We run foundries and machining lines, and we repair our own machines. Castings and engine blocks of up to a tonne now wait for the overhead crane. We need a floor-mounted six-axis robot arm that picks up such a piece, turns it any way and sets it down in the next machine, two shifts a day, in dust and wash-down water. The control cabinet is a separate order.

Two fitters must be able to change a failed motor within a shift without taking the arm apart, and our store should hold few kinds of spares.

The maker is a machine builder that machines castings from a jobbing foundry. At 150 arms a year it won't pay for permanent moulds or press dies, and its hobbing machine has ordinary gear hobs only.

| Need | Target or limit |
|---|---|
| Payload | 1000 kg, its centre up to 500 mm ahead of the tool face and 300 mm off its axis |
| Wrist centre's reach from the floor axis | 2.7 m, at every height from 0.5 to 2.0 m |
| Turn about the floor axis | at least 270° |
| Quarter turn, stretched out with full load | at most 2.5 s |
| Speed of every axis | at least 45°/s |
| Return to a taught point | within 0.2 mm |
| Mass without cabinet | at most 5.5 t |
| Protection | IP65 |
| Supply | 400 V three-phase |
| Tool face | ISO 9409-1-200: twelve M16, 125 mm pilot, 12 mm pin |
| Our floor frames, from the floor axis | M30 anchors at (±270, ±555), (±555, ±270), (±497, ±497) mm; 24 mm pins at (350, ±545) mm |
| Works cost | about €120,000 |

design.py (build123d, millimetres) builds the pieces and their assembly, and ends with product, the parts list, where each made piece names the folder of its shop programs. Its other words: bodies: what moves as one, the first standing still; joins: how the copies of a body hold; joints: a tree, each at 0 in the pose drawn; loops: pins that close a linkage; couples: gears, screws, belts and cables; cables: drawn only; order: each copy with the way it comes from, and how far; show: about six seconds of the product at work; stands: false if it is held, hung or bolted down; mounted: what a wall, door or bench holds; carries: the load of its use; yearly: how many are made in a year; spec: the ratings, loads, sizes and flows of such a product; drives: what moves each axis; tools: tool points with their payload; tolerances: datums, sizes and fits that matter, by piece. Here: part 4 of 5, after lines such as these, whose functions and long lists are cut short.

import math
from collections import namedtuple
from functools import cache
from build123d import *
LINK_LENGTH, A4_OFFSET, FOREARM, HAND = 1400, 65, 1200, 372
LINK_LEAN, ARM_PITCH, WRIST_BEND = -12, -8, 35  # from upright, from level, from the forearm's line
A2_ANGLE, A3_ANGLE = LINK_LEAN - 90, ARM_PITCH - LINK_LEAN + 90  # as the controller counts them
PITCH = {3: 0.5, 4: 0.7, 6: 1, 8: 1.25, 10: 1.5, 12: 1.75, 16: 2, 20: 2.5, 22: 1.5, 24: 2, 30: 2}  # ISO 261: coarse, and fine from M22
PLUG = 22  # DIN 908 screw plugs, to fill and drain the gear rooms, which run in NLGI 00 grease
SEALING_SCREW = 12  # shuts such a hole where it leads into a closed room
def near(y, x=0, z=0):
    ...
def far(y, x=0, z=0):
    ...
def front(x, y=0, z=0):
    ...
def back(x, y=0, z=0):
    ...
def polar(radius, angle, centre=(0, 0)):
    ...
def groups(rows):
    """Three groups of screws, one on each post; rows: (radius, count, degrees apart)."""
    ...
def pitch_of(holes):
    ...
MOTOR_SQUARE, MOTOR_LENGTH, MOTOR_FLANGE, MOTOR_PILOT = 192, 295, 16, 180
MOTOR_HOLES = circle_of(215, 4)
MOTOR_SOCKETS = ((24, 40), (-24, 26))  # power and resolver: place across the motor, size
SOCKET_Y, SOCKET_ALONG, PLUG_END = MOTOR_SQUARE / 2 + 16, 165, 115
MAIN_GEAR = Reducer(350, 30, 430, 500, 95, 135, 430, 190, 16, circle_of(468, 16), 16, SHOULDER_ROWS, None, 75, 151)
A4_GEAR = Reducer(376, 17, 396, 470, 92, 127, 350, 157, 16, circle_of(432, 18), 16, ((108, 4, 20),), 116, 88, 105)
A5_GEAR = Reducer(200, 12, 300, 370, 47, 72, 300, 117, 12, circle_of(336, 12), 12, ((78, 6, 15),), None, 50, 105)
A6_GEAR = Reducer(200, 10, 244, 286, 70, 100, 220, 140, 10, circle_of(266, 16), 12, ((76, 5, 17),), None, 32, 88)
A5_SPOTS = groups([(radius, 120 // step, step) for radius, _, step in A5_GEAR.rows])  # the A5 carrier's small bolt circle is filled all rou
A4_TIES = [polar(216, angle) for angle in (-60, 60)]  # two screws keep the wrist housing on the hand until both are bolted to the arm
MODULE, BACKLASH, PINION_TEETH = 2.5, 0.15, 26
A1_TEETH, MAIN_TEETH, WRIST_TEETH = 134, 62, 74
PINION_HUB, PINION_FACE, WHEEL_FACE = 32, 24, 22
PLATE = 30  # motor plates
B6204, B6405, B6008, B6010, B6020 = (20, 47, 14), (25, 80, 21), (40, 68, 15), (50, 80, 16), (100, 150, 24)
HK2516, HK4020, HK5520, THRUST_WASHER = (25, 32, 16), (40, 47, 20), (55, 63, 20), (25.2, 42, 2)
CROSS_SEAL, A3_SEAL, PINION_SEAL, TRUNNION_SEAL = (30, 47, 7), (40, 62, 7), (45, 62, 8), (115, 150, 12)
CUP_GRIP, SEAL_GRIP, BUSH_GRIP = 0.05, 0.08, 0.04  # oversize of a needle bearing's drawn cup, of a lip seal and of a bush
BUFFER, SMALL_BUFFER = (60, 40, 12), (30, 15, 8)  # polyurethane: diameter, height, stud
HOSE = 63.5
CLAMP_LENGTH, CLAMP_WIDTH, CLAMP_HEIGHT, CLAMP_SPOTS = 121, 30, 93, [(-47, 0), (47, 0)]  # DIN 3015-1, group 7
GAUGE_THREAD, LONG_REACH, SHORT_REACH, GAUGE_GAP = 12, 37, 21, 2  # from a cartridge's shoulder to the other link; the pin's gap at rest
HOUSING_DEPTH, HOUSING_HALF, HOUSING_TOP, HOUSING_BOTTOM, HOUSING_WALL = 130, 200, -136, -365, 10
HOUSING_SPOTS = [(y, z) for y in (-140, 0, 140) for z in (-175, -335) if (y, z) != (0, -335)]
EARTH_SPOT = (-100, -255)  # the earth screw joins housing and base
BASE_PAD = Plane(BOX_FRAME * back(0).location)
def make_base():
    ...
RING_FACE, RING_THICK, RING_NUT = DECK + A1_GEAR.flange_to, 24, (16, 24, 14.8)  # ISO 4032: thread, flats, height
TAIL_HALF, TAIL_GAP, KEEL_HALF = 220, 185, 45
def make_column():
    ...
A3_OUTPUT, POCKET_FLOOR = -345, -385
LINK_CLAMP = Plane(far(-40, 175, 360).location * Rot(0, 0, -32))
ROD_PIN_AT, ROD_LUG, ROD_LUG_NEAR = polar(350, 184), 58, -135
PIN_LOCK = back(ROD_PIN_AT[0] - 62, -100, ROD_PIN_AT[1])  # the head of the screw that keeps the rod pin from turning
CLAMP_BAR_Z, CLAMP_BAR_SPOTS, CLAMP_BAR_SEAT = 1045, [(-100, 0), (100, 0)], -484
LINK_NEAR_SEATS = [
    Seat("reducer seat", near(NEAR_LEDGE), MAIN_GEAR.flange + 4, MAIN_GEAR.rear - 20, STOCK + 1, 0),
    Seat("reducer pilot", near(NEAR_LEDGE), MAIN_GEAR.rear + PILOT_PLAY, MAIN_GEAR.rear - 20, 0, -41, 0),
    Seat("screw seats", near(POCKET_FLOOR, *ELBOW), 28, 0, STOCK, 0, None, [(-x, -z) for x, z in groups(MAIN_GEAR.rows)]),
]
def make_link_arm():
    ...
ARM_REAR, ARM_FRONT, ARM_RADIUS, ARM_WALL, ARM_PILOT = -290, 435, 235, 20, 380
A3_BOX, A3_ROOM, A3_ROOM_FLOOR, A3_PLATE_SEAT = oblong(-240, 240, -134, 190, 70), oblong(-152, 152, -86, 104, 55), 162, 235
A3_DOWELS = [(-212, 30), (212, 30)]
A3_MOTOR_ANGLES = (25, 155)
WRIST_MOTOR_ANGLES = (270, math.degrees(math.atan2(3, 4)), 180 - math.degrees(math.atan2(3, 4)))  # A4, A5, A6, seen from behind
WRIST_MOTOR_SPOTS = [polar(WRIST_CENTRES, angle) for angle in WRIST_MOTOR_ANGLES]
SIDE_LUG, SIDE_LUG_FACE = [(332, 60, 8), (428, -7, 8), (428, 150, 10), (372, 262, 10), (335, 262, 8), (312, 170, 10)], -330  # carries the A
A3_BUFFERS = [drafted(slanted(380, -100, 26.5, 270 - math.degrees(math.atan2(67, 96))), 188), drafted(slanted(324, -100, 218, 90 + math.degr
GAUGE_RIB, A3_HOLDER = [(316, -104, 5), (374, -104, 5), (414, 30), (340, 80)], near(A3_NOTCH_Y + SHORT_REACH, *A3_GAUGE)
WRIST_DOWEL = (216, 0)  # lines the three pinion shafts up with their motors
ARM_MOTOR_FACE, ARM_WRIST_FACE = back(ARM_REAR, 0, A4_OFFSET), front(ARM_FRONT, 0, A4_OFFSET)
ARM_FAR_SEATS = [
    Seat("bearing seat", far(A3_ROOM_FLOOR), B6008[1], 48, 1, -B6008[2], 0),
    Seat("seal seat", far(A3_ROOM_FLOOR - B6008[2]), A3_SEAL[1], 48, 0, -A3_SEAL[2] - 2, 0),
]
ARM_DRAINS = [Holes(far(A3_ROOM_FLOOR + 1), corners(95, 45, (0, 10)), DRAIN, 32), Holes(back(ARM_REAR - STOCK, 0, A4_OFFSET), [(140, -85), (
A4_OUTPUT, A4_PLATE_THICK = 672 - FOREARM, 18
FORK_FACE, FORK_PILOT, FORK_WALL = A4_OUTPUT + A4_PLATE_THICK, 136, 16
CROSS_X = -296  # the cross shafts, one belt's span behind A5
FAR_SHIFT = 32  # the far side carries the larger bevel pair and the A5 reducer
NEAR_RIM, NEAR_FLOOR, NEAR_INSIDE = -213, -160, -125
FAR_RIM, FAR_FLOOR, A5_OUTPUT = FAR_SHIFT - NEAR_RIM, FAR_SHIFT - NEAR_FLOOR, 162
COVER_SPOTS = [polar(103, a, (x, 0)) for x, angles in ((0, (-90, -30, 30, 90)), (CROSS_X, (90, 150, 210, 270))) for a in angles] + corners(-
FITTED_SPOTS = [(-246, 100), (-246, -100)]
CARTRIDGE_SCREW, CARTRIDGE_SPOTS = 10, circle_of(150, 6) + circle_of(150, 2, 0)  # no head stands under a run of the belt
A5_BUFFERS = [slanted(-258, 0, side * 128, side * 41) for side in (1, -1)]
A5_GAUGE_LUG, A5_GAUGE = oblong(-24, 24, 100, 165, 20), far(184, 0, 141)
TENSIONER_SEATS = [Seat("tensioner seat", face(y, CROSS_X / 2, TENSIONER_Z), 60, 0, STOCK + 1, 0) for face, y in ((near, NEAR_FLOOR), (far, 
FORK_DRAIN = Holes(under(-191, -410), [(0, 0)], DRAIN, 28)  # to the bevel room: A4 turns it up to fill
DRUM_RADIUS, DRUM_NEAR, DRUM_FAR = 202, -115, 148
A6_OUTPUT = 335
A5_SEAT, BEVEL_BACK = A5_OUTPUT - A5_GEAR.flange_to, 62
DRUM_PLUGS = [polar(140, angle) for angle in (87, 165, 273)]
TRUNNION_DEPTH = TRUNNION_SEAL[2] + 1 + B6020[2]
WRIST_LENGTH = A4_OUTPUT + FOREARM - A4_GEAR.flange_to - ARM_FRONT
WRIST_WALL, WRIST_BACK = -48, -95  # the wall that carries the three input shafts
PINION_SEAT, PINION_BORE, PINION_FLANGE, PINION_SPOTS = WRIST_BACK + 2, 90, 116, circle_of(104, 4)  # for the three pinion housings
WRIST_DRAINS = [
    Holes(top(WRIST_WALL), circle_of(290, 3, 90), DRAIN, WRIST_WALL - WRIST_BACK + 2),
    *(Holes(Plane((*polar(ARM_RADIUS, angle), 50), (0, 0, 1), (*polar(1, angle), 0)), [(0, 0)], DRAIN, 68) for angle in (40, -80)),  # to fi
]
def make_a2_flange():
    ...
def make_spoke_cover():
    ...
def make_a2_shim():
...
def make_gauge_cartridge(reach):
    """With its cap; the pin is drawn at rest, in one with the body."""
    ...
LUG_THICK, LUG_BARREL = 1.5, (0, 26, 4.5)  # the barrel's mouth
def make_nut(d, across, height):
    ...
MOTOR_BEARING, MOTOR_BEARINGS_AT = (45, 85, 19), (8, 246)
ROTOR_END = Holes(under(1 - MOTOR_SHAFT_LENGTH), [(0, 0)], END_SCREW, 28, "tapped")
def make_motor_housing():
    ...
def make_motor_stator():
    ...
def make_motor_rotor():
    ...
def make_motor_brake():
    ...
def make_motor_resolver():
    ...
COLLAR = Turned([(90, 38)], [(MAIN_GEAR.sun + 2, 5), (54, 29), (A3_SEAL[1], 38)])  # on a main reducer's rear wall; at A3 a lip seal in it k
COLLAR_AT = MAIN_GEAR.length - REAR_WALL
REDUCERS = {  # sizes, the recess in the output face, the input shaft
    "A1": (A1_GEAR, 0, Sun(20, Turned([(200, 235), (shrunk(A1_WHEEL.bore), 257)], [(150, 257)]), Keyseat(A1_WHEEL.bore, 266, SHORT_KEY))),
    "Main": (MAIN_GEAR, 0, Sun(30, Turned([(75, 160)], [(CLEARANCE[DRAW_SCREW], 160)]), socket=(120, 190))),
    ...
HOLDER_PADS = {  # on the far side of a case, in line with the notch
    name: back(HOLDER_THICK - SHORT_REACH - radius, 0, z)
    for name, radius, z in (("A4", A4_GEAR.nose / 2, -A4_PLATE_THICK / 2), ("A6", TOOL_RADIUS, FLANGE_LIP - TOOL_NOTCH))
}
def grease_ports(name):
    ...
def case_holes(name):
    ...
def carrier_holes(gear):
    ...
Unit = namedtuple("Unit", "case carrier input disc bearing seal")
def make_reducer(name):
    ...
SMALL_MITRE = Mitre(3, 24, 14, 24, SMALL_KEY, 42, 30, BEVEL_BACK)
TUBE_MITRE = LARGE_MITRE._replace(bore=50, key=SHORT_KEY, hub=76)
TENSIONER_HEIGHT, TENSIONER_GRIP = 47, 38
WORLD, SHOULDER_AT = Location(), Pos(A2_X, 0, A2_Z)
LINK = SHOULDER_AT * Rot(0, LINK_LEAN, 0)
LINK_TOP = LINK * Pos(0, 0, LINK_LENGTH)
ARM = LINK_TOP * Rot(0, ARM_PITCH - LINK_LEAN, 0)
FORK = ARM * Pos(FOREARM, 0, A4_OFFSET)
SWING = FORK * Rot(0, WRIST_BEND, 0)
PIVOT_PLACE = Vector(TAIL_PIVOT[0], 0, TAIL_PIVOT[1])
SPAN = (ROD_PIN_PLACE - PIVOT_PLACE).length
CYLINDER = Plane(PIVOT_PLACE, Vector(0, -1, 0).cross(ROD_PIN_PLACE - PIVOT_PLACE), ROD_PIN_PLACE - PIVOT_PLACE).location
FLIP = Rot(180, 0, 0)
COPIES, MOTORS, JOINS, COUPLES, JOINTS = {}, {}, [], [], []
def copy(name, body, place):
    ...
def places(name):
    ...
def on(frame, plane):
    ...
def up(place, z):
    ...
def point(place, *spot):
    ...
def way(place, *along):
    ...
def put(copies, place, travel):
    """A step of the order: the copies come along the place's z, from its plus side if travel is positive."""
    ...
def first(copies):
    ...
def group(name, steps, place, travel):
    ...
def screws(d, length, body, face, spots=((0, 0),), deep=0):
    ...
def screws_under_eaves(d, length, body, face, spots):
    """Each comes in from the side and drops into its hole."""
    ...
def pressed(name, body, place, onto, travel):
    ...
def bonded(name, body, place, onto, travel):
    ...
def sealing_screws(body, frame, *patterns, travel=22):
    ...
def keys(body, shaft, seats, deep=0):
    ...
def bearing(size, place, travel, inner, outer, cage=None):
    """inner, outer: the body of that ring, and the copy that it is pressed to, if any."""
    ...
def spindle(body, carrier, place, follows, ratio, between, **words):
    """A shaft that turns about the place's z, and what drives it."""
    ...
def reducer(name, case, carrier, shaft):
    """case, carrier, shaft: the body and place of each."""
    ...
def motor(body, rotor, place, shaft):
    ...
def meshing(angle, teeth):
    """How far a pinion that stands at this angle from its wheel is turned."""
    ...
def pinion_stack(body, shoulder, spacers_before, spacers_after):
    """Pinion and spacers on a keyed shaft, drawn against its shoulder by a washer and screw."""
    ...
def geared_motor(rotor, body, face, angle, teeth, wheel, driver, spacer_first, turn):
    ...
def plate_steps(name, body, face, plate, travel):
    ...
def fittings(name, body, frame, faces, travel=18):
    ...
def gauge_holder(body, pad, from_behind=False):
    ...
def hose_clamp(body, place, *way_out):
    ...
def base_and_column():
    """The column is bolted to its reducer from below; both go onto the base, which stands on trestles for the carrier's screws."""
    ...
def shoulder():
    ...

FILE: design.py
def elbow():
    away, output = on(ARM, far(0)), on(ARM, far(A3_OUTPUT))
    arm = copy("Arm", "arm", ARM)
    unit = reducer("Main", ("arm", output), ("link arm", on(LINK_TOP, far(A3_OUTPUT)) * Rot(0, 0, 180)), ("A3 input", output))
    spindle("A3 input", "arm", away, "A3", -MAIN_GEAR.ratio, [unit[2], unit[1]], unit=True)
    _, seal = pressed("A3 shaft seal", "arm", up(output, COLLAR_AT + COLLAR.inside[1][1] + A3_SEAL[2]) * FLIP, unit[0], -20)
    built = [first(arm), *sealing_screws("arm", ARM, *ARM_DRAINS), *group("A3 reducer", [first(unit), seal], away, -130), screws(16, 70, "arm", on(ARM, near(A3_OUTPUT + MAIN_GEAR.flange_from)), MAIN_GEAR.case_spots),
             *sealing_screws("arm", output, *grease_ports("Main")), *gauge_holder("arm", on(ARM, A3_HOLDER), True)]
    steps = [*group("arm", built, away, 120), screws(16, 70, "link arm", on(LINK_TOP, near(POCKET_FLOOR)), LINK_NEAR_SEATS[2].spots)]
    steps.append(pressed("A3 shaft seal", "arm", on(ARM, ARM_FAR_SEATS[1].plane.offset(ARM_FAR_SEATS[1].floor)), arm, 110)[1])
    start = up(output, REDUCERS["Main"][2].socket[0] + 1)
    shaft = copy("A3 shaft", "A3 input", start)
    seated = bearing("6008", up(away, A3_ROOM_FLOOR - B6008[2]), -400, ("A3 input", shaft), ("arm", arm), "A3 input")
    wheel, step = pressed("Main wheel", "A3 input", up(start, length_of(A3_SHAFT) - WHEEL_FACE), shaft, 30)
    steps += group("A3 shaft", [first(shaft), seated, *keys("A3 input", start, A3_SHAFT_KEYS), step], away, 480)
    face = up(away, A3_PLATE_SEAT + PLATE)
    steps += [pressed("Dowel", "arm", up(face, -PLATE - 20) * Pos(*spot), arm, 30)[1] for spot in A3_DOWELS]
    steps += plate_steps("A3 motor plate", "arm", face, A3_MOTOR_PLATE, 40)
    for name, angle in zip(("A3 rear rotor", "A3 front rotor"), A3_MOTOR_ANGLES):
        steps += geared_motor(name, "arm", face, angle, MAIN_TEETH, wheel, "A3 input", 1, 0)
    return steps + fittings("Buffer", "arm", ARM, A3_BUFFERS)


def drum():
    """The swing housing with both its reducers and the tool flange."""
    nose, output, side = on(SWING, front(0)), on(SWING, back(A6_OUTPUT)), on(SWING, far(0))
    housing = copy("Swing housing", "swing", SWING)
    shaft = output * Rot(0, 0, 180)
    unit = reducer("A6", ("swing", output), ("flange", output), ("A6 input", shaft))
    # A5 rolls this shaft's mitre round the one in the trunnion, so its turn is given as the sum of two hinges, with its bearing's cage between them.
    # The 1/88 of A5 that this adds to the flange is taken off by the controller, and is left out here
    share = "A6 input, share of A5"
    spindle(share, "swing", nose, "A5", -1, ["Driven mitre-1", "Driving mitre-1"])
    spindle("A6 input", share, nose, "A6", A6_GEAR.ratio, [unit[2], unit[1]], unit=True)
    steps = [first(housing), bearing("NUP205", up(nose, BEVEL_BACK), 200, ("A6 input", unit[2]), ("swing", housing), share), put(unit, nose, 220),
             screws(10, 50, "swing", up(nose, A6_OUTPUT - A6_GEAR.flange_from), A6_GEAR.case_spots)]
    flange = up(nose, A6_OUTPUT - FLANGE_LIP)
    tool_flange = copy("Tool flange", "flange", flange)
    capped = [first(tool_flange), pressed("End cap", "flange", up(flange, END_CAP_AT) * FLIP, tool_flange, -20)[1]]
    steps += [*group("tool flange", capped, nose, 20), screws(12, 45, "flange", up(flange, TOOL_FACE - 13), groups(A6_GEAR.rows)),
              *gauge_holder("swing", on(output, HOLDER_PADS["A6"])), *keys("A6 input", shaft, [REDUCERS["A6"][2].keyseat])]
    mitre, _ = bonded("Driven mitre", "A6 input", nose, unit[2], 0)
    steps.append({"put": [mitre], "path": [way(nose, 0, 0, -34), way(side, 0, 0, 220)]})
    unit = reducer("A5", ("swing", on(SWING, near(A5_OUTPUT))), ("fork", on(FORK, near(A5_OUTPUT))), ("A5 input", on(FORK, near(A5_OUTPUT))))
    spindle("A5 input", "fork", side, "A5", 1 - A5_GEAR.ratio, [unit[2], unit[0]], unit=True)
    steps += [put(unit, side, 120), screws(12, 45, "swing", up(side, A5_OUTPUT - A5_GEAR.flange_from), A5_GEAR.case_spots)]
    steps += [bearing("6020", up(side, DRUM_NEAR + TRUNNION_DEPTH - B6020[2]), -45, ("fork", "Cartridge-1"), ("swing", housing)), pressed("Trunnion seal", "swing", up(side, DRUM_NEAR), housing, -20)[1]]
    return steps + [put([copy("Oil plug", "swing", on(SWING, near(DRUM_NEAR)) * Pos(*spot)) for spot in DRUM_PLUGS], side, -20)], mitre


def pulley_steps(body, place, turn, shaft):
    """A pulley, clamped to its keyed shaft by a taper bush."""
    pulley, bush = copy("Pulley", body, place), copy("Taper bush", body, place * Rot(0, 0, turn))
    JOINS.append([bush, shaft, "clamp"])
    return pulley, [put([pulley, bush], place, 50)]


def cross_seal(floor, housing):
    return pressed("Cross shaft seal", "fork", up(floor, CROSS_SEAL[2]) * FLIP, housing, -70)[1]


def cartridge(body, place, mitre_name, mitre_shift, turn=0):
    """A cross shaft on two bearings, with its mitre gear and pulley; place: the mitre's apex, z out of the fork."""
    seat, shaft_at = up(place, mitre_shift + BEVEL_BACK), up(place, mitre_shift + SMALL_MITRE.front + 2) * Rot(0, 0, turn)
    housing, shaft = copy("Cartridge", "fork", seat), copy("Cross shaft", body, shaft_at)
    steps = [first(housing), bearing("NUP205", seat, -20, (body, shaft), ("fork", housing), body), cross_seal(up(seat, CARTRIDGE_SEAL_AT), housing), put(shaft, place, 140),
             bearing("6405", up(seat, length_of(CARTRIDGE) - B6405[2]), 60, (body, shaft), ("fork", None), body), *keys(body, shaft_at, CROSS_SHAFT_KEYS)]
    mitre, step = pressed(mitre_name, body, place * Rot(0, 0, turn), shaft, -40)
    pulley, last = pulley_steps(body, up(seat, length_of(CARTRIDGE)), turn, shaft)
    return [*group(body, [*steps, step], place, 220), screws(CARTRIDGE_SCREW, 25, "fork", up(seat, length_of(CARTRIDGE)), CARTRIDGE_SPOTS), *last], mitre, pulley


def belt(place):
    new = copy("Belt", "fork", place)
    return new, {"put": [new], "in_place": "wound"}


def hand():
    """The fork with the drum in it, and the A4 reducer with the two shafts that run through it."""
    ahead, output, cross = on(FORK, front(0)), on(FORK, back(A4_OUTPUT)), on(FORK, front(CROSS_X))
    toward, away = on(FORK, near(0)), on(FORK, far(0))
    fork = copy("Wrist fork", "fork", FORK)
    built, input_mitre = drum()
    steps = [first(fork), *sealing_screws("fork", FORK, FORK_DRAIN), *fittings("Small buffer", "fork", FORK, A5_BUFFERS), *group("drum", built, ahead, 360)]

    # The centring ring and the trunnion line the drum up before its screws go in
    ring_at = up(away, A5_OUTPUT - 8)
    centring, step = bonded("Centring ring", "fork", ring_at, fork, 100)
    built, mitre, front_pulley = cartridge("A6 trunnion shaft", toward, "Driving mitre", 0, 15 - WRIST_BEND)
    spindle("A6 trunnion shaft", "fork", toward, "A6 input", -1, [mitre, input_mitre])
    steps += [step, *built, screws(12, 50, "fork", up(away, FAR_FLOOR), A5_SPOTS), *fittings("Gauge cartridge", "fork", FORK, [A5_GAUGE], LONG_REACH)]
    for seat in (on(FORK, seat.plane) for seat in TENSIONER_SEATS):
        steps += [put(copy("Tensioner", "fork", seat), seat, 70), screws(8, 50, "fork", up(seat, TENSIONER_GRIP), deep=10)]

    # The A5 reducer's shaft and pulley
    stub_at, pulley_at = up(away, A5_OUTPUT - REDUCERS["A5"][2].socket[0] + 1) * Rot(0, 0, 180), up(ring_at, length_of(CENTRING_RING))
    stub = copy("A5 shaft", "A5 input", stub_at)
    a5_pulley, last = pulley_steps("A5 input", pulley_at, 180, stub)
    steps += [put(stub, away, 160), cross_seal(up(ring_at, RING_SEAL_AT), centring),
              bearing("6405", up(pulley_at, -B6405[2]), 70, ("A5 input", stub), ("fork", centring), "A5 input"), *keys("A5 input", stub_at, A5_SHAFT_KEYS), *last]

    # The A4 reducer, the A5 tube and the A6 shaft
    unit = reducer("A4", ("arm", output), ("fork", output), ("A4 input", output))
    spindle("A4 input", "arm", ahead, "A4", A4_GEAR.ratio, [unit[2], unit[1]], unit=True)
    sleeve_at, sun = up(ahead, A4_OUTPUT - 8), REDUCERS["A4"][2]
    sleeve = copy("Bearing sleeve", "fork", sleeve_at)
    built = [first(unit), put(sleeve, ahead, 20), put(copy("A4 ring", "fork", up(ahead, A4_OUTPUT)), ahead, 160), screws(8, 30, "fork", up(ahead, FORK_FACE), SEAL_RING_SPOTS)]
    a4_wheel, step = pressed("A4 wheel", "A4 input", up(output, sun.keyseat.z - WHEEL_FACE / 2), unit[2], 30)
    built += [pressed("Needle bearing HK5520", "A4 input", up(output, sun.start + sun.shape.inside[0][1]), unit[2], 50)[1], *keys("A4 input", output, [sun.keyseat]), step]
    tube_at = up(cross, -TUBE_MITRE.front - length_of(A5_TUBE)) * Rot(0, 0, 180)
    tube = copy("A5 tube", "A5 tube", tube_at)
    needles = [pressed("Needle bearing HK2516", "A5 tube", up(tube_at, z), tube, travel)[1] for z, travel in zip(TUBE_NEEDLES_AT, (-50, 20))]
    seated = bearing("6010", up(cross, -TUBE_MITRE.back - B6010[2]), 60, ("A5 tube", tube), ("fork", sleeve))
    tube_mitre, step = bonded("Tube mitre", "A5 tube", on(FORK, back(CROSS_X)), tube, -40)
    built += group("A5 tube", [first(tube), *needles, seated, *keys("A5 tube", tube_at, A5_TUBE_KEYS[1:]), step], ahead, 400)
    a5_wheel, step = pressed("A5 wheel", "A5 tube", tube_at, tube, -30)
    built += [*keys("A5 tube", tube_at, A5_TUBE_KEYS[:1]), step]
    shaft_at = up(cross, -SMALL_MITRE.front - 2 - length_of(A6_SHAFT)) * Rot(0, 0, 180)
    shaft = copy("A6 shaft", "A6 shaft", shaft_at)
    shaft_mitre, step = pressed("Driving mitre", "A6 shaft", on(FORK, back(CROSS_X)), shaft, -40)
    thrust = [put(copy("Thrust washer", "A6 shaft", up(tube_at, z)), tube_at, travel) for z, travel in ((length_of(A5_TUBE), 40), (-THRUST_WASHER[2], -80))]
    built += [*group("A6 shaft", [first(shaft), thrust[0], *keys("A6 shaft", shaft_at, A6_SHAFT_KEYS[1:]), step], ahead, 500), thrust[1]]
    a6_wheel, step = pressed("A6 wheel", "A6 shaft", up(shaft_at, A6_SHAFT_KEYS[0].z - WHEEL_FACE / 2), shaft, -80)
    built += [*keys("A6 shaft", shaft_at, A6_SHAFT_KEYS[:1]), step]
    steps += [*group("A4 reducer", built, ahead, -200), screws(16, 160, "fork", up(output, A4_GEAR.head_at), groups(A4_GEAR.rows))]

    # The two cross shafts, the belts and their covers
    built, mitre, pulley = cartridge("A6 cross shaft", on(FORK, near(0, CROSS_X)), "Driven mitre", 0)
    near_belt, step = belt(on(FORK, near(0, CROSS_X / 2)) * Pos(0, 0, BELT_AT))
    spindle("A6 cross shaft", "fork", on(FORK, near(0, CROSS_X)), "A6 trunnion shaft", None, [pulley, front_pulley], belt=near_belt)
    spindle("A6 shaft", "fork", ahead, "A6 cross shaft", 1, [shaft_mitre, mitre])
    steps += [*built, step]
    built, mitre, pulley = cartridge("A5 cross shaft", on(FORK, far(0, CROSS_X)), "Large mitre", FAR_SHIFT)
    far_belt, step = belt(on(FORK, far(0, CROSS_X / 2)) * Pos(0, 0, BELT_AT + FAR_SHIFT))
    spindle("A5 cross shaft", "fork", on(FORK, far(0, CROSS_X)), "A5 input", None, [pulley, a5_pulley], belt=far_belt)
    spindle("A5 tube", "fork", ahead, "A5 cross shaft", 1, [tube_mitre, mitre])
    steps += [*built, step]
    for rim in (up(toward, -NEAR_RIM), up(away, FAR_RIM) * Rot(0, 0, 180)):
        steps += [put(copy("Belt cover", "fork", rim), rim, 20), screws(8, 20, "fork", up(rim, COVER_GRIP), COVER_SPOTS), screws(10, 20, "fork", up(rim, COVER_GRIP - 1), FITTED_SPOTS)]
    return steps, ((a4_wheel, "A4 input"), (a5_wheel, "A5 tube"), (a6_wheel, "A6 shaft"))


BELT_AT = BEVEL_BACK + length_of(CARTRIDGE) + 6


def pinion_housing(name, share, seat, along, spacers_before):
    """A wrist pinion on its shaft and bearings; seat: the housing's rear end, along: z from A3 toward the hand, turned with the shaft."""
    rear = ARM_FRONT + WRIST_WALL - FRONT_BEARING_END
    start = up(along, rear + REAR_BEARING_AT - SHAFT_CLIP.end)
    housing, shaft = copy("Pinion housing", "arm", seat), copy("Pinion shaft", name, start)
    steps = [first(housing), pressed("Pinion seal", "arm", up(seat, PINION_SEAL_AT), housing, 40)[1], put(shaft, along, -280),
             bearing("6008", up(along, rear + REAR_BEARING_AT), -100, (name, shaft), ("arm", None), share),
             *sprung_in("arm", seat, ("Housing circlip", HOUSING_CLIP.end)), *sprung_in(name, start, ("Shaft circlip", SHAFT_CLIP.end)),
             bearing("NU208", up(along, rear + FRONT_BEARING_AT), 130, (name, shaft), ("arm", housing), name),
             *sprung_in("arm", seat * FLIP, ("Roller circlip", -ROLLER_CLIP.start)), *keys(name, start, PINION_SHAFT_KEYS)]
    pinion, stack = pinion_stack(name, up(along, ARM_FRONT + WRIST_WALL), spacers_before, 2 - spacers_before)
    return [*group(name + " pinion", steps + stack, along, -190), screws(6, 20, "arm", on(seat, PINION_HOUSING_HOLES[0].plane), PINION_SPOTS)], pinion, start


def wrist():
    """Built on the bench: the housing goes onto the hand, and the pinions are turned into mesh one by one from behind."""
    face, rear = on(ARM, ARM_WRIST_FACE), on(ARM, ARM_MOTOR_FACE)
    built, wheels = hand()
    housing, flange = copy("Wrist housing", "arm", face), up(face, WRIST_LENGTH + A4_GEAR.flange_to - A4_GEAR.flange_from)
    seated = bearing("6204", up(face, WRIST_WALL - B6204[2]), 200, ("A6 shaft", None), ("arm", housing))
    built += [*group("wrist housing", [first(housing), *sealing_screws("arm", face, *WRIST_DRAINS), seated], face, -200), screws(10, 50, "arm", flange, A4_TIES)]
    drives = []
    for k, (name, angle, spot, (wheel, driver), turn) in enumerate(zip(("A4 rotor", "A5 rotor", "A6 rotor"), WRIST_MOTOR_ANGLES, WRIST_MOTOR_SPOTS, wheels, (180, 270, 90))):
        place = rear * Pos(*spot)
        shaft = place * Rot(0, 0, meshing(angle, WRIST_TEETH))
        along, share = up(shaft * FLIP, -ARM_REAR), name + ", share of A4" if k else name
        seat = up(place * Rot(0, 0, angle) * FLIP, ARM_FRONT + PINION_SEAT - PINION_FLANGE_AT - ARM_REAR)
        steps, pinion, start = pinion_housing(name, share, seat, along, 2 - k)
        built += steps
        # The wheels of A5 and A6 also turn with A4. Each of their motors has one shaft, whose turn is given as the sum of two hinges
        # with a bearing's cage for the body between them; the cage really runs free
        if k:
            spindle(share, "arm", up(start, SHAFT_CLIP.end), "A4", -WRIST_TEETH / PINION_TEETH, [pinion, wheel])
        spindle(name, share if k else "arm", up(start, SHAFT_CLIP.end), driver, -WRIST_TEETH / PINION_TEETH, [pinion, wheel])
        shaft_at = up(start, -2 - length_of(DRIVE_SHAFT))
        drive_shaft = copy("Drive shaft", name, shaft_at)
        coupling_at, sleeve_at = up(shaft_at, DRIVE_SHAFT.outside[0][1] - length_of(COUPLING)), up(shaft_at, DRIVE_SHAFT.grooves[0].start)
        steps = [first(drive_shaft), *keys(name, shaft_at, DRIVE_SHAFT_KEYS), bonded("Coupling", name, coupling_at, drive_shaft, -60)[1],
                 put(copy("Spline sleeve", name, sleeve_at), sleeve_at, 60), *fittings("Set screw", name, sleeve_at, [SLEEVE_HOLE.plane.offset(-2)])]
        unit = [first(motor("arm", name, place * Rot(0, 0, turn), shaft)), *group(name + " shaft", steps, rear, -90), *fittings("Set screw", name, coupling_at, [COUPLING_HOLE.plane.offset(-1)])]
        drives += [*group(name + " with shaft", unit, rear, 540), screws(12, 40, "arm", up(place, MOTOR_FLANGE), MOTOR_HOLES)]
    steps = [pressed("Dowel", "arm", face * Pos(*WRIST_DOWEL, -20), "Arm-1", 30)[1], *group("wrist", built, face, 300), *screws_under_eaves(16, 180, "arm", flange, A4_GEAR.case_spots)]
    return steps + gauge_holder("arm", on(on(FORK, back(A4_OUTPUT)), HOLDER_PADS["A4"])) + drives


TUBE_END = TUBE_START + TUBE_LENGTH
GLAND_AT = up(CYLINDER, TUBE_END - CAP_LENGTH)
MANIFOLD_AT = GLAND_AT * Pos(GLAND_FLAT, 0, PORT_Z)


def sprung_in(body, place, *rings):
    """Rings that are stretched or folded into their grooves; each is a name and its z."""
    return [{"put": [copy(name, body, up(place, z))], "in_place": "opened"} for name, z in rings]


def sealed_fitting(name, seal, thick, port):
    face = on(MANIFOLD_AT, port)
    return [put(copy(seal, "cylinder", face), face, 10), put(copy(name, "cylinder", up(face, thick)), face, 30)]

def counterbalance():
    rod_at, across = up(CYLINDER, SPAN - EYE_NECK - ROD_LENGTH), on(WORLD, far(0))
    piston_at, foot_at = up(rod_at, -PISTON_LENGTH), up(CYLINDER, -FOOT_EYE)
    rod = [first(copy("Gland", "cylinder", GLAND_AT)), *sprung_in("cylinder", GLAND_AT * FLIP, ("Rod seal", -ROD_GROOVE.end)),
           *sprung_in("cylinder", GLAND_AT, ("Rod step seal", ROD_STEP.start), ("Rod guide", ROD_GUIDE.start), ("Wiper", WIPER_GROOVE.start), ("Tube seal", CAP_LENGTH - RELIEF / 2)),
           put(copy("Piston rod", "rod", rod_at), CYLINDER, ROD_LENGTH), put(copy("Piston", "rod", piston_at), CYLINDER, -STUD_LENGTH),
           *sprung_in("rod", piston_at, ("Piston step seal", PISTON_STEP.start), ("Piston seal", PISTON_GROOVE.start), ("Piston guide", PISTON_GUIDE.start))]
    eye = copy("Rod eye", "rod", up(rod_at, ROD_LENGTH - STUD_LENGTH))
    rod += [put(eye, CYLINDER, 50), pressed("Bush", "rod", on(up(CYLINDER, SPAN), far(-EYE_FLATS / 2)), eye, 70)[1]]
    flat = on(MANIFOLD_AT, front(0))
    built = [first(copy("Cylinder tube", "cylinder", up(CYLINDER, TUBE_START))), *group("rod and gland", rod, CYLINDER, TUBE_LENGTH),
             put(copy("Port seal", "cylinder", up(flat, -PORT_RING[1] / 4)), flat, 10), put(copy("Manifold", "cylinder", MANIFOLD_AT), flat, 20), screws(10, 160, "cylinder", up(flat, MANIFOLD_HEIGHT), MANIFOLD_SPOTS)]
    for port in ACCUMULATOR_PORTS:
        built += sealed_fitting("Accumulator", "Accumulator seal", ACCUMULATOR_SEAL[2], port)
    behind = ACCUMULATOR_SEAL[2] + ACCUMULATOR_LENGTH + YOKE_THICK
    built += [put(copy("Yoke", "cylinder", up(GLAND_AT, PORT_Z + ACCUMULATOR_PORTS[0].origin.Z - behind)), CYLINDER, -300),
              *fittings("Lock nut", "cylinder", MANIFOLD_AT, [port.offset(behind) for port in ACCUMULATOR_PORTS], 30),
              *sealed_fitting("Pressure gauge", "Gauge seal", GAUGE_SEAL[2], GAUGE_PORT), *sealed_fitting("Filling valve", "Valve seal", VALVE_SEAL[2], FILLING_PORT)]
    foot = copy("Cylinder foot", "cylinder", foot_at)
    built += group("foot", [first(foot), *(pressed("Bush", "cylinder", on(CYLINDER, face(0)), foot, 70)[1] for face in (near, far)), *fittings("Breather", "cylinder", foot_at, [BREATHER_PORT]),
                            put(copy("Foot nut", "cylinder", up(CYLINDER, TUBE_START - FOOT_NUT[1])), CYLINDER, 50)], CYLINDER, -40)
    steps = [{"group": "counterbalance", "steps": built}, {"put": ["@counterbalance"], "path": [[0, 0, 400], [-900, 0, 0]]}]
    pivot, pin = on(Pos(PIVOT_PLACE), near(0)), on(LINK, near(0, *ROD_PIN_AT))
    steps += [put(copy("Tail pin", "column", up(pivot, -TAIL_GAP - TAIL_PIN.outside[0][1])), across, 420), put(copy("Keeper", "column", up(pivot, TAIL_GAP)), pivot, 50),
              screws(END_SCREW, 35, "column", up(pivot, TAIL_GAP + length_of(KEEPER)))]
    steps += [{"put": [copy("Rod pin", "link arm", up(pin, -ROD_LUG_NEAR - length_of(ROD_PIN)))], "path": [[0, 170, 0], [-70, 0, -20], [0, 300, 0]]},
              {"put": [copy("Keeper", "link arm", up(pin, -ROD_LUG_NEAR))], "path": [[0, -20, 0], [-100, 0, -20], [0, -400, 0]]},
              screws(END_SCREW, 35, "link arm", up(pin, length_of(KEEPER) - ROD_LUG_NEAR))]
    return steps + fittings("Lock screw", "link arm", LINK, [PIN_LOCK], 45)


HOUSING_AT = BASE_PAD.location
BAR_AT, BRACKET_AT = on(LINK, near(CLAMP_BAR_SEAT, 0, CLAMP_BAR_Z)), ARM * Pos(BRACKET_X, SIDE_LUG_FACE, BRACKET_Z)


def gasket(name, rim, spots):
    return [put([copy("Gasket stop", "base", rim * Pos(*spot)) for spot in spots], rim, 10), put(copy(name, "base", up(rim, (GASKET_STOP[2] - GASKET_THICK) / 2)), rim, 10)]


def electrics():
    lug = HOUSING_AT * Pos(*EARTH_SPOT, HOUSING_WALL)
    housing = copy("Connector housing", "base", HOUSING_AT)
    steps = [put(housing, HOUSING_AT, 100), screws(8, 25, "base", up(HOUSING_AT, HOUSING_WALL), HOUSING_SPOTS, HOUSING_DEPTH), pressed("Entry seal", "base", HOUSING_AT, housing, HOUSING_DEPTH + 10)[1],
             put(copy("Cable lug", "base", lug), lug, HOUSING_DEPTH), screws(8, 25, "base", up(lug, LUG_THICK), deep=HOUSING_DEPTH)]
    for box in (HOUSING_AT * seat for seat in BOX_SEATS):
        board, lid, casting = box * Pos(BOARD_X, 0, BOARD_POST), up(box, BOX_HEIGHT + GASKET_STOP[2]), copy("Resolver box", "base", box)
        steps += [put(casting, box, 60), screws(6, 16, "base", up(box, BOX_WALL), BOX_SPOTS, BOX_HEIGHT), pressed("Grommet", "base", box * Pos(*BOX_WAY), casting, BOX_HEIGHT + 20)[1],
                  put(copy("Resolver board", "base", board), box, BOX_HEIGHT), screws(3, 8, "base", up(board, BOARD_THICK), BOARD_SPOTS, BOX_HEIGHT),
                  *gasket("Lid gasket", up(box, BOX_HEIGHT), LID_SPOTS), put(copy("Box lid", "base", lid), box, 20), screws(6, 20, "base", up(lid, LID_THICK), LID_SPOTS)]
    plate = up(HOUSING_AT, HOUSING_DEPTH + GASKET_STOP[2])
    face = up(plate, SOCKET_PLATE_THICK)
    steps += [*gasket("Plate gasket", up(HOUSING_AT, HOUSING_DEPTH), HOUSING_RIM_SPOTS), put(copy("Socket plate", "base", plate), plate, 200), screws(6, 20, "base", face, HOUSING_RIM_SPOTS),
              put([copy("Socket", "base", face * Pos(x, SOCKET_Z)) for x in SOCKET_PLACES], plate, 200), screws(4, 10, "base", up(face, SOCKET_FLANGE), SOCKET_SPOTS)]
    steps += [put(copy("Clamp bar", "link arm", BAR_AT), BAR_AT, 20), screws(12, 40, "link arm", up(BAR_AT, BAR_THICK), CLAMP_BAR_SPOTS)]
    leg = on(BRACKET_AT, BRACKET_HOLES[1].plane)
    steps += [put(copy("Hose bracket", "arm", BRACKET_AT), leg, 20), screws(10, 25, "arm", leg, BRACKET_HOLES[1].spots)]
    return steps + hose_clamp("link arm", on(LINK, LINK_CLAMP)) + hose_clamp("link arm", up(BAR_AT, BAR_THICK)) + hose_clamp("arm", BRACKET_AT * BRACKET_CLAMP)


ORDER = base_and_column() + shoulder() + counterbalance() + elbow() + wrist() + electrics()


# ---- Materials, finishes and what is bought ----
LIGHT, BLACK = "#c4c6c8 paint", "black paint"
IRON, CAST_ALLOY, ALLOY, MILD, TEMPERED, GEAR_STEEL = "ductile iron", "aluminium A356", "aluminium 6061-T6", "mild steel S235", "alloy steel 42CrMo4", "case-hardening steel 16MnCr5"
MADE = [
    (IRON, BLACK, ["Base"]),
    (IRON, LIGHT, ["Rotating column", "Link arm", "Arm", "Wrist housing", "Wrist fork", "Swing housing", "A2 flange"]),
    (CAST_ALLOY, LIGHT, ["Spoke cover"]),
    (CAST_ALLOY, BLACK, ["Connector housing", "Resolver box"]),
    (ALLOY, LIGHT, ["Belt cover"]),
    (MILD, LIGHT, ["A1 gear cover", "A2 motor plate", "A3 motor plate", "Clamp bar", "Hose bracket"]),
    (MILD, BLACK, ["Box lid", "Socket plate", "Yoke"]),
    (GEAR_STEEL, "steel", ["Pinion", "A1 wheel", "Main wheel", "Far wheel", "A4 wheel", "A5 wheel", "A6 wheel", "A2 shaft", "A5 tube", "A6 shaft"]),
    (TEMPERED, "steel", ["Drive shaft", "Pinion shaft", "A3 shaft", "Spline sleeve", "A5 shaft", "Cross shaft", "Tool flange", "Piston"]),
    ("hardened shaft steel", "chrome", ["Piston rod"]),
    (TEMPERED, "blackened steel", ["Tail pin", "Rod pin"]),
    ("steel C45", "steel", ["Spacer", "End washer", "Coupling", "Cartridge", "Centring ring", "Bearing sleeve", "Cable tube"]),
    ("steel C45", LIGHT, ["A4 ring"]),
    ("steel C45", BLACK, ["Cylinder foot", "Cylinder tube", "Gland"]),
    (TEMPERED, BLACK, ["Rod eye"]),
    ("steel C45", BLACK, ["Manifold"]),
    ("steel C45", "blackened steel", ["Keeper"]),
    ("FR4", "green plastic", ["Resolver board"]),
    ("steel C45", "steel", ["Pinion housing"]),
    ("foam", "black rubber", ["Lid gasket", "Plate gasket"]),
    (MILD, "steel", ["A2 shim"]),
    (MILD, "zinc steel", ["Gauge holder"]),
]


def thread(d, z0, z1, male, pitch=None):
    return {"male": male, "d": d, "pitch": pitch or PITCH[d], "from": [0, 0, z0], "to": [0, 0, z1]}


def tapped(*patterns):
    return [{"male": False, "d": holes.d, "pitch": pitch_of(holes), "from": point(holes.plane.location, *spot, 0), "to": point(holes.plane.location, *spot, -holes.depth)}
            for holes in patterns if holes.kind in ("tapped", "threaded") for spot in holes.spots]


def bought(name, finish, grams, material="steel", threads=()):
    return {"bought": name, "finish": finish, "material": material, "grams": grams, **({"threads": threads} if threads else {})}


PIECES = {name: {"folder": name.lower().replace(" ", "_"), "material": material, "finish": finish} for material, finish, names in MADE for name in names}
PIECES["Cylinder foot"]["threads"] = [thread(CAP_THREAD, FOOT_LENGTH + RELIEF, length_of(CYLINDER_FOOT), True, FINE_PITCH)]
PIECES["Cylinder tube"]["threads"] = [thread(CAP_THREAD, z0, z1, False, FINE_PITCH) for z0, z1 in ((0, FOOT_THREAD), (TUBE_LENGTH - THREAD_END, TUBE_LENGTH - MOUTH_LENGTH))]
PIECES["Gland"]["threads"] = [thread(CAP_THREAD, 0, CAP_LENGTH - RELIEF, True, FINE_PITCH)]
PIECES["Piston"]["threads"] = [thread(ROD_THREAD, PISTON_LENGTH + RELIEF, length_of(PISTON), True)]
PIECES["Piston rod"]["threads"] = tapped(*ROD_HOLES)
PIECES["Rod eye"]["threads"] = [thread(ROD_THREAD, 0, STUD_LENGTH - RELIEF, True)]

SERVO = "AC servo motor 400 V 48 Nm 3000 rpm with 24 V brake and resolver"
for kind, finish, grams, material in (("housing", BLACK, 11000, "aluminium"), ("stator", "copper", 16100, "steel"), ("rotor", "steel", 13600, "steel"), ("brake", "blackened steel", 4700, "steel"),
                                      ("resolver", "steel", 300, "steel"), ("bearing inner ring", "steel", 150, "steel"), ("bearing outer ring", "steel", 260, "steel")):
    PIECES[f"Motor {kind}"] = bought(SERVO, finish, grams, material, tapped(ROTOR_END) if kind == "rotor" else ())

REDUCER_KG = {  # case, carrier, input, disc, bearing, seal
    "A1": (165, 165, 28, 72, 13, 0.6), "Main": (52, 92, 5, 19, 4.8, 0.4), "Far": (52, 80, 5.5, 22, 4.8, 0.4),
    "A4": (56, 46, 5.3, 11, 2.8, 0.2), "A5": (20, 24, 1, 6.5, 1.6, 0.2), "A6": (20, 15, 1.9, 4, 0.9, 0.1),
}
for name, (gear, _, sun) in REDUCERS.items():
    title = f"cycloidal reducer {gear.ratio}:1, flange {gear.flange}" + (", hollow" if sun.shape.inside else "")
    for kind, kg in zip(Unit._fields, REDUCER_KG[name]):
        holes = {"case": case_holes(name), "carrier": carrier_holes(gear)}.get(kind, [])
        PIECES[f"{name} reducer {kind}"] = bought(title, {"case": LIGHT, "seal": "black rubber"}.get(kind, "steel"), round(1000 * kg), "rubber NBR" if kind == "seal" else "steel", tapped(*holes))

for size, title, grams in (("NUP205", "cylindrical roller bearing NUP205 E C3", 140), ("6008", "ball bearing 6008-2RS C3", 190), ("NU208", "cylindrical roller bearing NU208 C3", 380),
                           ("6405", "ball bearing 6405-2RS C3", 530), ("6010", "ball bearing 6010-2RS C3", 260), ("6020", "ball bearing 6020-2RS", 1250)):
    for kind, share in (("inner ring", 0.3), ("outer ring", 0.5), ("cage", 0.2)) if f"Bearing {size} cage" in COPIES else (("inner ring", 0.4), ("outer ring", 0.6)):
        PIECES[f"Bearing {size} {kind}"] = bought(title, "steel", round(share * grams))
for name, sizes, grams in (("Lip seal", A1_SEAL, 120), ("A3 shaft seal", A3_SEAL, 22), ("Trunnion seal", TRUNNION_SEAL, 130), ("Cross shaft seal", CROSS_SEAL, 14), ("Pinion seal", PINION_SEAL, 22)):
    PIECES[name] = bought("shaft seal DIN 3760 {} x {} x {}".format(*sizes), "black rubber", grams, "rubber NBR")
for name, sizes, grams in (("Accumulator seal", ACCUMULATOR_SEAL, 5), ("Gauge seal", GAUGE_SEAL, 1.3), ("Valve seal", VALVE_SEAL, 4)):
    PIECES[name] = bought("bonded seal {} x {} x {}, steel with an NBR lip, 400 bar".format(*sizes), "zinc steel", grams)
for name, reach, grams in (("Gauge cartridge", LONG_REACH, 90), ("Short gauge cartridge", SHORT_REACH, 75)):
    PIECES[name] = bought(f"mastering gauge cartridge M12 with sprung pin, reach {reach}", "zinc steel", grams, threads=[thread(GAUGE_THREAD, 0, GAUGE_GAP + 3 - reach, True)])
for name in COPIES:
    if name.startswith("Screw"):
        PIECES[name] = {"bought": "ISO4762 " + name.split()[1]}
    elif name.startswith("Key "):
        PIECES[name] = bought("parallel key DIN 6885 A " + name.split()[1], "steel", round(0.0075 * math.prod(map(int, name.split()[1].split("x")))))
PIECES |= {
    "Bearing 6204 inner ring": {"bought": "BEARING 6204"},
    "Bearing 6204 outer ring": {"bought": "BEARING 6204"},
    "End cap": bought("sealing cap {} x {}, NBR on a steel shell".format(*END_CAP), "black rubber", 25, "rubber NBR"),
    "Housing circlip": bought("circlip DIN 472 68 x 2.5", "blackened steel", 19, "spring steel") | {"flexible": True},
    "Roller circlip": bought("circlip DIN 472 80 x 2.5", "blackened steel", 22, "spring steel") | {"flexible": True},
    "Shaft circlip": bought("circlip DIN 471 40 x 1.75", "blackened steel", 6, "spring steel") | {"flexible": True},
    "Needle bearing HK5520": bought("needle bearing HK5520", "steel", 78),
    "Needle bearing HK4020": bought("needle bearing HK4020", "steel", 46),
    "Needle bearing HK2516": bought("needle bearing HK2516", "steel", 27),
    "Thrust washer": bought("bronze thrust washer 25 x 42 x 2", "brass", 16, "bronze"),
    "Bush": bought("self-lubricating bronze bush 60 x 70 x 60", "brass", 530, "bronze"),
    "Piston seal": bought("polyurethane U-cup for a groove 85 x 100 x 10, 400 bar", "blue plastic", 16, "TPU"),
    "Rod seal": bought("polyurethane U-cup for a groove 50 x 60 x 8, 400 bar", "blue plastic", 5, "TPU"),
    "Piston step seal": bought("PTFE step seal with O-ring 84.5 x 100 x 6.3, 400 bar", "black rubber", 18, "rubber NBR"),
    "Rod step seal": bought("PTFE step seal with O-ring 50 x 60.7 x 4.2, 400 bar", "black rubber", 5, "rubber NBR"),
    "Tube seal": {"bought": "ORING {}x{}".format(*TUBE_RING)},
    "Wiper": bought("rod wiper 50 x 56 x 5", "black rubber", 3, "rubber NBR"),
    "Piston guide": bought("split guide ring 97 x 100 x 10", "brown plastic", 10, "PTFE") | {"flexible": True},
    "Rod guide": bought("split guide ring 50 x 53 x 10", "brown plastic", 5, "PTFE") | {"flexible": True},
    "Port seal": {"bought": "ORING {}x{}".format(*PORT_RING)},
    "Countersunk screw": {"bought": "ISO10642 M6x35"},
    "Lock screw": {"bought": "ISO4026 M12x40"},
    "Sealing screw": {"bought": "ISO4026 M12x16"},
    "Set screw": {"bought": "ISO4026 M8x10"},
    "Gasket stop": bought("spacer sleeve 6.4 x 10 x 4", "zinc steel", 1.5),
    "Grommet": bought("rubber grommet 40 with six ways of 8", "black rubber", 28, "rubber CR"),
    "Entry seal": bought("split cable entry seal 140 x 135 with nine ways of 19 and ten of 8, IP65", "black rubber", 280, "rubber CR"),
    "Cable lug": bought("ring cable lug DIN 46234 8-10, earth", "copper", 4, "copper"),
    "Breather": bought("sintered breather M12 x 1.5", "brass", 20, "brass", [thread(12, 0, -10, True, FITTING_PITCH)]),
    "Filling valve": bought("filling valve M22 x 1.5 with burst disc, 330 bar", "blackened steel", 90, threads=[thread(PLUG, 0, -14, True)]),
    "Dowel": {"bought": "ISO2338 12x40"},
    "Anchor bolt": bought("anchor bolt M30 with washer", "blackened steel", 600),
    "Oil plug": bought("screw plug DIN 908 M22 x 1.5", "blackened steel", 45, threads=[thread(PLUG, 0, -14, True)]),
    "Buffer": bought("polyurethane buffer 60 x 40 with stud M12", "white plastic", 180, "steel", [thread(BUFFER[2], 0, -1.25 * BUFFER[2], True)]),
    "Small buffer": bought("polyurethane buffer 30 x 15 with stud M8", "white plastic", 25, "steel", [thread(SMALL_BUFFER[2], 0, -1.25 * SMALL_BUFFER[2], True)]),
    "Accumulator": bought("bladder accumulator 6 l 330 bar, nitrogen", BLACK, 20000, threads=[thread(ACCUMULATOR_PORT, z0, z1, True) for z0, z1 in ((0, -18), (ACCUMULATOR_LENGTH, ACCUMULATOR_LENGTH + 34))]),
    "Lock nut": bought("thin nut M24 x 2", "blackened steel", 60, threads=[thread(ACCUMULATOR_PORT, 0, 12, False)]),
    "Ring nut": {"bought": "ISO4032 M16", "finish": "zinc steel"},
    "Foot nut": bought("slotted nut DIN 981 KM22, M110 x 2", "blackened steel", 970, threads=[thread(CAP_THREAD, 0, FOOT_NUT[1], False, FINE_PITCH)]),
    "Pressure gauge": bought("pressure gauge 63 mm with switch contact, 400 bar, back stem M12 x 1.5, IP65", "steel", 200, threads=[thread(12, 0, -12, True, FITTING_PITCH)]),
    "Hose clamp": bought("clamp half DIN 3015-1 group 7 for 63.5 mm", "aluminium", 320, "aluminium"),
    "Socket": bought("heavy connector size 24B, 690 V, six contacts of 100 A and six of 16 A, keyed", "black paint", 600, "aluminium"),
    "Driving mitre": bought("case-hardened mitre gear module 3, 24 teeth, bore 24", "steel", 450),
    "Driven mitre": bought("case-hardened mitre gear module 3, 24 teeth, bore 24", "steel", 450),
    "Large mitre": bought("case-hardened mitre gear module 4, 28 teeth, bore 24", "steel", 900),
    "Tube mitre": bought("case-hardened mitre gear module 4, 28 teeth, bore 50", "steel", 900),
    "Pulley": bought("toothed pulley 48-8M-30 with taper bush 2012, bore 25", "steel", 1950),
    "Taper bush": bought("toothed pulley 48-8M-30 with taper bush 2012, bore 25", "blackened steel", 750, "cast iron"),
    "Tensioner": bought("toothed idler 30-8M-30 with ball bearings on an eccentric", "steel", 1000),
    "Belt": bought("polyurethane toothed belt 976-8M-30 with carbon cord, 3600 N", "black rubber", 140, "TPU"),
}

# ---- Axes: what each joins, its place, range, speed in degrees a second, rated and peak torque in N m, and its motors ----
AXES = [
    ("A1", "base", "column", WORLD, (-150, 150), 0, 58, 24000, 45000, ["A1 front rotor", "A1 rear rotor"]),
    ("A2", "column", "link arm", on(SHOULDER_AT, far(0)), (-130, 17.5), A2_ANGLE, 50, 29000, 70000, ["A2 near rotor", "A2 far rotor"]),
    ("A3", "link arm", "arm", on(ARM, far(0)), (-110, 145), A3_ANGLE, 50, 29000, 54000, ["A3 rear rotor", "A3 front rotor"]),
    ("A4", "arm", "fork", on(FORK, front(A4_OUTPUT)), (-350, 350), 0, 60, 11000, 18000, ["A4 rotor"]),
    ("A5", "fork", "swing", on(FORK, far(0)), (-118, 118), WRIST_BEND, 60, 11000, 15000, ["A5 rotor"]),
    ("A6", "swing", "flange", on(SWING, front(HAND)), (-350, 350), 0, 72, 5500, 9000, ["A6 rotor"]),
]

# ---- Harness: a motor lead and a resolver lead to each motor; the upper five pairs share one hose ----
MOTOR_LEAD, EARTH_LEAD = 19, 6
INNER_RING, SIGNAL_RING, OUTER_RING = 16.5, 23, 37  # where the leads lie in the bundle
BOARD_INPUTS, BOARD_LINK, BOARD_PLUG = [(48, y) for y in (-36, -18, 0, 18, 36)], (-48, 0), 9


def station(body, frame, spot, along=None):
    return body, Vector(point(frame, *spot)), along and Vector(way(frame, *along)).normalized()


def stations(body, frame, *spots):
    return [station(body, frame, spot) for spot in spots]


def smooth(route):
    """Gives each point that has none the heading of its neighbours."""
    result = []
    for k, (body, at, along) in enumerate(route):
        legs = [(b[1] - a[1]).normalized() / (b[1] - a[1]).length ** 0.5 for a, b in zip(route[max(k - 1, 0):k + 1], route[max(k, 1):k + 2])]
        result.append((body, at, along or sum(legs, Vector()).normalized()))
    return result


def cable(d, route, finish="black rubber"):
    return {"d": d, "finish": finish, "through": [[body, [round(v, 1) for v in at], [round(v, 3) for v in along]] for body, at, along in smooth(route)]}


def strand(trunk, radius, angle):
    """A lead that keeps its place in the bundle."""
    side, result = Vector(0, 1, 0), []
    for body, at, along in trunk:
        side = (side - along * side.dot(along)).normalized()
        u, v = polar(radius, angle)
        result.append((body, at + side * u + along.cross(side) * v, along))
    return result


HOSE_CLAMPS = [place * Pos(0, 0, CLAMP_HEIGHT / 2) for place in places("Hose clamp")[::2]]
IN_BASE = [station("base", WORLD, (-550, 0, 112), (1, 0, -0.7)), *stations("base", WORLD, (-460, 0, 84), (-300, 0, 68)), station("base", WORLD, (-100, 0, 50), (1, 0, 0)),
           station("base", WORLD, (0, 0, 150), (0, 0, 1)), station("column", WORLD, (0, 0, 520), (0, 0, 1))]
# From the clamp in the column to the one on the link arm's hub the hose is free, and 1200 long. It is drawn round the hub as it stands;
# when the link arm leans forward its slack bows out in front of the cheeks, beside the link arm's far face
IN_HOSE = [
    *stations("column", WORLD, (70, 130, 690), (220, 160, 705), (340, 85, 700)), *(station("column", HOSE_CLAMPS[0], (0, y, 0), (0, -1, 0)) for y in (22, -22)),
    *stations("column", WORLD, (600, 4, 803), (703, 3, 836), (798, 3, 889), (886, 3, 961)), station("column", WORLD, (942, 3, 1055), (0.36, 0, 0.93)),
    *(station("link arm", HOSE_CLAMPS[1], (0, y, 0), (0, 1, 0)) for y in (-22, 22)), *stations("link arm", LINK, (89, -75, 525), (26, -275, 672), (-8, -425, 800), (-8, -515, 930)),
    *(station("link arm", HOSE_CLAMPS[2], (0, y, 0), (0, 1, 0)) for y in (-22, 22)), *stations("link arm", LINK, (-32, -550, 1220), (-18, -555, 1345), (45, -552, 1452)),
    *stations("arm", ARM, (215, -530, 108)), *(station("arm", HOSE_CLAMPS[3], (0, y, 0), (0, 1, 0)) for y in (-22, 22)),
    *stations("arm", ARM, (452, -370, 138), (472, -318, 220), (430, -252, 312), (350, -180, 368), (286, -95, 368), (255, 10, 345), (240, 110, 322)),
]
TRUNK = smooth(IN_BASE + IN_HOSE)
BRANCHES = {  # each motor's place in the bundle, and its leads' way from where they leave it
    "A1 front rotor": (OUTER_RING, 157, WORLD, (15, -105, 610), (85, -175, 555), (150, -145, 540)),
    "A1 rear rotor": (OUTER_RING, 203, WORLD, (-25, -105, 610), (-95, -175, 560), (-165, -150, 525)),
    "A2 near rotor": (OUTER_RING, 305, WORLD, (-55, 120, 700), (20, 235, 850), (150, 345, 900), (370, 335, 890), (480, 322, 945)),
    "A2 far rotor": (OUTER_RING, 260, WORLD, (-75, 90, 730), (0, 215, 885), (140, 330, 935), (310, 335, 930), (430, 322, 965)),
    "A3 front rotor": (INNER_RING, 0, ARM, (215, 220, 275), (150, 295, 200)),
    "A3 rear rotor": (INNER_RING, 72, ARM, (185, 215, 285), (60, 270, 240), (-55, 305, 190)),
    "A6 rotor": (INNER_RING, 144, ARM, (170, 205, 305), (-20, 245, 280), (-200, 250, 235), (-310, 232, 165)),
    "A4 rotor": (INNER_RING, 216, ARM, (175, 225, 325), (-20, 275, 305), (-230, 285, 240), (-325, 275, 60), (-325, 190, -115), (-328, 70, -172)),
    "A5 rotor": (INNER_RING, 288, ARM, (160, 185, 325), (-30, 195, 322), (-230, 180, 312), (-325, 70, 262), (-328, -120, 256), (-335, -212, 205)),
}
# The pressure switch's lead: its place in the bundle, and its way over the rear A1 motor, round a loop near the cylinder's pivot and along the cylinder
SWITCH_PLACE = OUTER_RING, 125
SWITCH_WAY = [
    *stations("column", WORLD, (-45, -50, 630), (-50, -95, 740), (-120, -125, 805), (-300, -125, 805)),
    station("column", WORLD, (-460, -115, 810), (-1, 0, 0)), station("column", WORLD, (-545, -113, 900), (0, 0, 1)),
    station("cylinder", CYLINDER, (0, 112, 200), (0, 0, 1)), *stations("cylinder", CYLINDER, (10, 112, 450), (30, 120, 640)),
    station("cylinder", MANIFOLD_AT, (ACCUMULATOR_RISE - 31.5, MANIFOLD_HALF + 26, 0), (1, 0, 0)),
]


def leads_of(branch):
    """A motor's two leads: the diameter of each, and its radius and angle in the bundle."""
    radius, angle, *_ = branch
    return (MOTOR_LEAD, (radius, angle)), (SIGNAL_LEAD, (SIGNAL_RING, angle + 36) if radius == INNER_RING else (radius, angle + 22))


def entry_spot(radius, angle):
    u, v = polar(ENTRY_SPREAD * radius, angle)
    return -u, ENTRY_Z + v


def harness():
    boards, boxes, cables = places("Resolver board"), places("Resolver box"), [cable(HOSE, TRUNK[len(IN_BASE):], "black plastic")]

    def from_board(k, spot, hole):
        """Out of a board's plug, and down through the grommet in the floor of its box."""
        x, y = (a + b for a, b in zip(BOX_WAY, GROMMET_SPOTS[hole]))
        return [station("base", boards[k], (*spot, BOARD_PLUG), (0, 0, 1)), station("base", boxes[k], ((BOARD_X + spot[0] + x) / 2, (spot[1] + y) / 2, 75), (1, 0, 0)),
                *(station("base", boxes[k], (x, y, z), (0, 0, -1)) for z in (BOX_WALL + 6, -HOUSING_WALL - 6))]

    inside = HOUSING_DEPTH + GASKET_STOP[2] + SOCKET_PLATE_THICK - SOCKET_INSERT
    for k, (rotor, (_, _, frame, *spots)) in enumerate(BRANCHES.items()):
        body, place, _ = MOTORS[rotor]
        board, channel = (0, k) if body == "column" else (1, k - 4)
        trunk = TRUNK[:len(IN_BASE)] if body == "column" else TRUNK
        power, signal = (station(body, place, (x, SOCKET_Y, PLUG_END), (0, 0, 1)) for x, _ in MOTOR_SOCKETS)
        runs = [[*(station("base", HOUSING_AT, (*entry_spot(*spot), z), (0, 0, -1)) for z in (HOUSING_WALL + 6, 0)), *strand(trunk, *spot)] for _, spot in leads_of(BRANCHES[rotor])]
        branch = stations(body, frame, *spots)
        socket = station("base", HOUSING_AT, (SOCKET_PLACES[k // 2], SOCKET_Z + 50 * (k % 2 - 0.5), inside), (0, 0, -1))
        cables.append(cable(MOTOR_LEAD, [socket, *runs[0], *branch, power]))
        beside = [(body, at + Vector(0, 0, MOTOR_LEAD), None) for _, at, _ in branch]
        cables.append(cable(SIGNAL_LEAD, [*from_board(board, BOARD_INPUTS[channel], channel), *runs[1], *beside, signal]))
    for k in range(2):
        cables.append(cable(SIGNAL_LEAD, [*from_board(k, BOARD_LINK, 5), station("base", HOUSING_AT, (SOCKET_PLACES[5], SOCKET_Z + 20 - 40 * k, inside), (0, 0, 1))]))
    entry = [station("base", HOUSING_AT, (*entry_spot(*SWITCH_PLACE), z), (0, 0, -1)) for z in (HOUSING_WALL + 6, 0)]
    cables.append(cable(SIGNAL_LEAD, [*from_board(0, BOARD_INPUTS[4], 4), *entry, *strand(TRUNK[:len(IN_BASE)], *SWITCH_PLACE), *SWITCH_WAY]))
    earth = [station("base", HOUSING_AT, (SOCKET_PLACES[0], SOCKET_Z + 50, inside), (0, 0, -1)), station("base", HOUSING_AT, (-118, -186, 55), (0.3, 0, -1)), station("base", places("Cable lug")[0], LUG_BARREL, (0, -1, 0))]
    return cables + [cable(EARTH_LEAD, earth, "green plastic")]


CABLES = harness()

if __name__ == "__main__":
    assembly = Compound(children=[
        *[place * make_base() for place in places("Base")],  # Base
        *[place * make_anchor_bolt() for place in places("Anchor bolt")],  # Anchor bolt
        *[place * make_cable_tube() for place in places("Cable tube")],  # Cable tube
        *[place * make_reducer("A1").case for place in places("A1 reducer case")],  # A1 reducer case
        *[place * make_reducer("A1").carrier for place in places("A1 reducer carrier")],  # A1 reducer carrier
        *[place * make_reducer("A1").input for place in places("A1 reducer input")],  # A1 reducer input
        *[place * make_reducer("A1").seal for place in places("A1 reducer seal")],  # A1 reducer seal
        *[place * make_reducer("A1").bearing for place in places("A1 reducer bearing")],  # A1 reducer bearing
        *[place * make_reducer("A1").disc for place in places("A1 reducer disc")],  # A1 reducer disc
        *[place * make_a1_wheel() for place in places("A1 wheel")],  # A1 wheel
        *[place * make_a1_gear_cover() for place in places("A1 gear cover")],  # A1 gear cover
        *[place * make_oil_plug() for place in places("Oil plug")],  # Oil plug
        *[place * make_lip_seal(*A1_SEAL) for place in places("Lip seal")],  # Lip seal
        *[place * make_motor_housing() for place in places("Motor housing")],  # Motor housing
        *[place * make_motor_stator() for place in places("Motor stator")],  # Motor stator
        *[place * make_motor_brake() for place in places("Motor brake")],  # Motor brake
        *[place * make_motor_resolver() for place in places("Motor resolver")],  # Motor resolver
        *[place * make_motor_rotor() for place in places("Motor rotor")],  # Motor rotor
        *[place * make_inner_ring(*MOTOR_BEARING) for place in places("Motor bearing inner ring")],  # Motor bearing inner ring
        *[place * make_outer_ring(*MOTOR_BEARING) for place in places("Motor bearing outer ring")],  # Motor bearing outer ring
        *[place * make_pinion() for place in places("Pinion")],  # Pinion
        *[place * make_spacer() for place in places("Spacer")],  # Spacer
        *[place * make_end_washer() for place in places("End washer")],  # End washer
        *[place * make_column() for place in places("Rotating column")],  # Rotating column
        *[place * make_nut(*RING_NUT) for place in places("Ring nut")],  # Ring nut
        *[place * make_buffer(*BUFFER) for place in places("Buffer")],  # Buffer
        *[place * make_gauge_cartridge(LONG_REACH) for place in places("Gauge cartridge")],  # Gauge cartridge
        *[place * make_gauge_cartridge(SHORT_REACH) for place in places("Short gauge cartridge")],  # Short gauge cartridge
        *[place * make_gauge_holder() for place in places("Gauge holder")],  # Gauge holder
        *[place * make_link_arm() for place in places("Link arm")],  # Link arm
        *[place * make_reducer("Main").case for place in places("Main reducer case")],  # Main reducer case
        *[place * make_reducer("Main").carrier for place in places("Main reducer carrier")],  # Main reducer carrier
        *[place * make_reducer("Main").input for place in places("Main reducer input")],  # Main reducer input
        *[place * make_reducer("Main").seal for place in places("Main reducer seal")],  # Main reducer seal
        *[place * make_reducer("Main").bearing for place in places("Main reducer bearing")],  # Main reducer bearing
        *[place * make_reducer("Main").disc for place in places("Main reducer disc")],  # Main reducer disc
        *[place * make_a2_flange() for place in places("A2 flange")],  # A2 flange
        *[place * make_set_screw(SEALING_SCREW, 16) for place in places("Sealing screw")],  # Sealing screw
        *[place * make_spoke_cover() for place in places("Spoke cover")],  # Spoke cover
        *[place * make_countersunk_screw(6, 35) for place in places("Countersunk screw")],  # Countersunk screw
        *[place * make_reducer("Far").case for place in places("Far reducer case")],  # Far reducer case
        *[place * make_reducer("Far").carrier for place in places("Far reducer carrier")],  # Far reducer carrier
        *[place * make_reducer("Far").input for place in places("Far reducer input")],  # Far reducer input
        *[place * make_reducer("Far").seal for place in places("Far reducer seal")],  # Far reducer seal
        *[place * make_reducer("Far").bearing for place in places("Far reducer bearing")],  # Far reducer bearing
        *[place * make_reducer("Far").disc for place in places("Far reducer disc")],  # Far reducer disc
        *[place * make_a2_shim() for place in places("A2 shim")],  # A2 shim
        *[place * make_far_wheel() for place in places("Far wheel")],  # Far wheel
        *[place * make_a2_shaft() for place in places("A2 shaft")],  # A2 shaft
        *[place * make_ring(*HK4020, CUP_GRIP) for place in places("Needle bearing HK4020")],  # Needle bearing HK4020

        *[place * make_main_wheel() for place in places("Main wheel")],  # Main wheel
        *[place * make_a2_motor_plate() for place in places("A2 motor plate")],  # A2 motor plate
        *[place * make_piston_rod() for place in places("Piston rod")],  # Piston rod
        *[place * make_piston() for place in places("Piston")],  # Piston
        *[place * make_groove_ring(PISTON_STEP, 1.6) for place in places("Piston step seal")],  # Piston step seal
        *[place * make_u_cup(PISTON_GROOVE) for place in places("Piston seal")],  # Piston seal
        *[place * make_groove_ring(PISTON_GUIDE) for place in places("Piston guide")],  # Piston guide
        *[place * make_gland() for place in places("Gland")],  # Gland
        *[place * make_groove_ring(ROD_STEP, 1.2) for place in places("Rod step seal")],  # Rod step seal
        *[place * make_u_cup(ROD_GROOVE) for place in places("Rod seal")],  # Rod seal
        *[place * make_groove_ring(ROD_GUIDE) for place in places("Rod guide")],  # Rod guide
        *[place * make_groove_ring(WIPER_GROOVE, 0.8) for place in places("Wiper")],  # Wiper
        *[place * make_o_ring(*TUBE_RING) for place in places("Tube seal")],  # Tube seal
        *[place * make_cylinder_foot() for place in places("Cylinder foot")],  # Cylinder foot
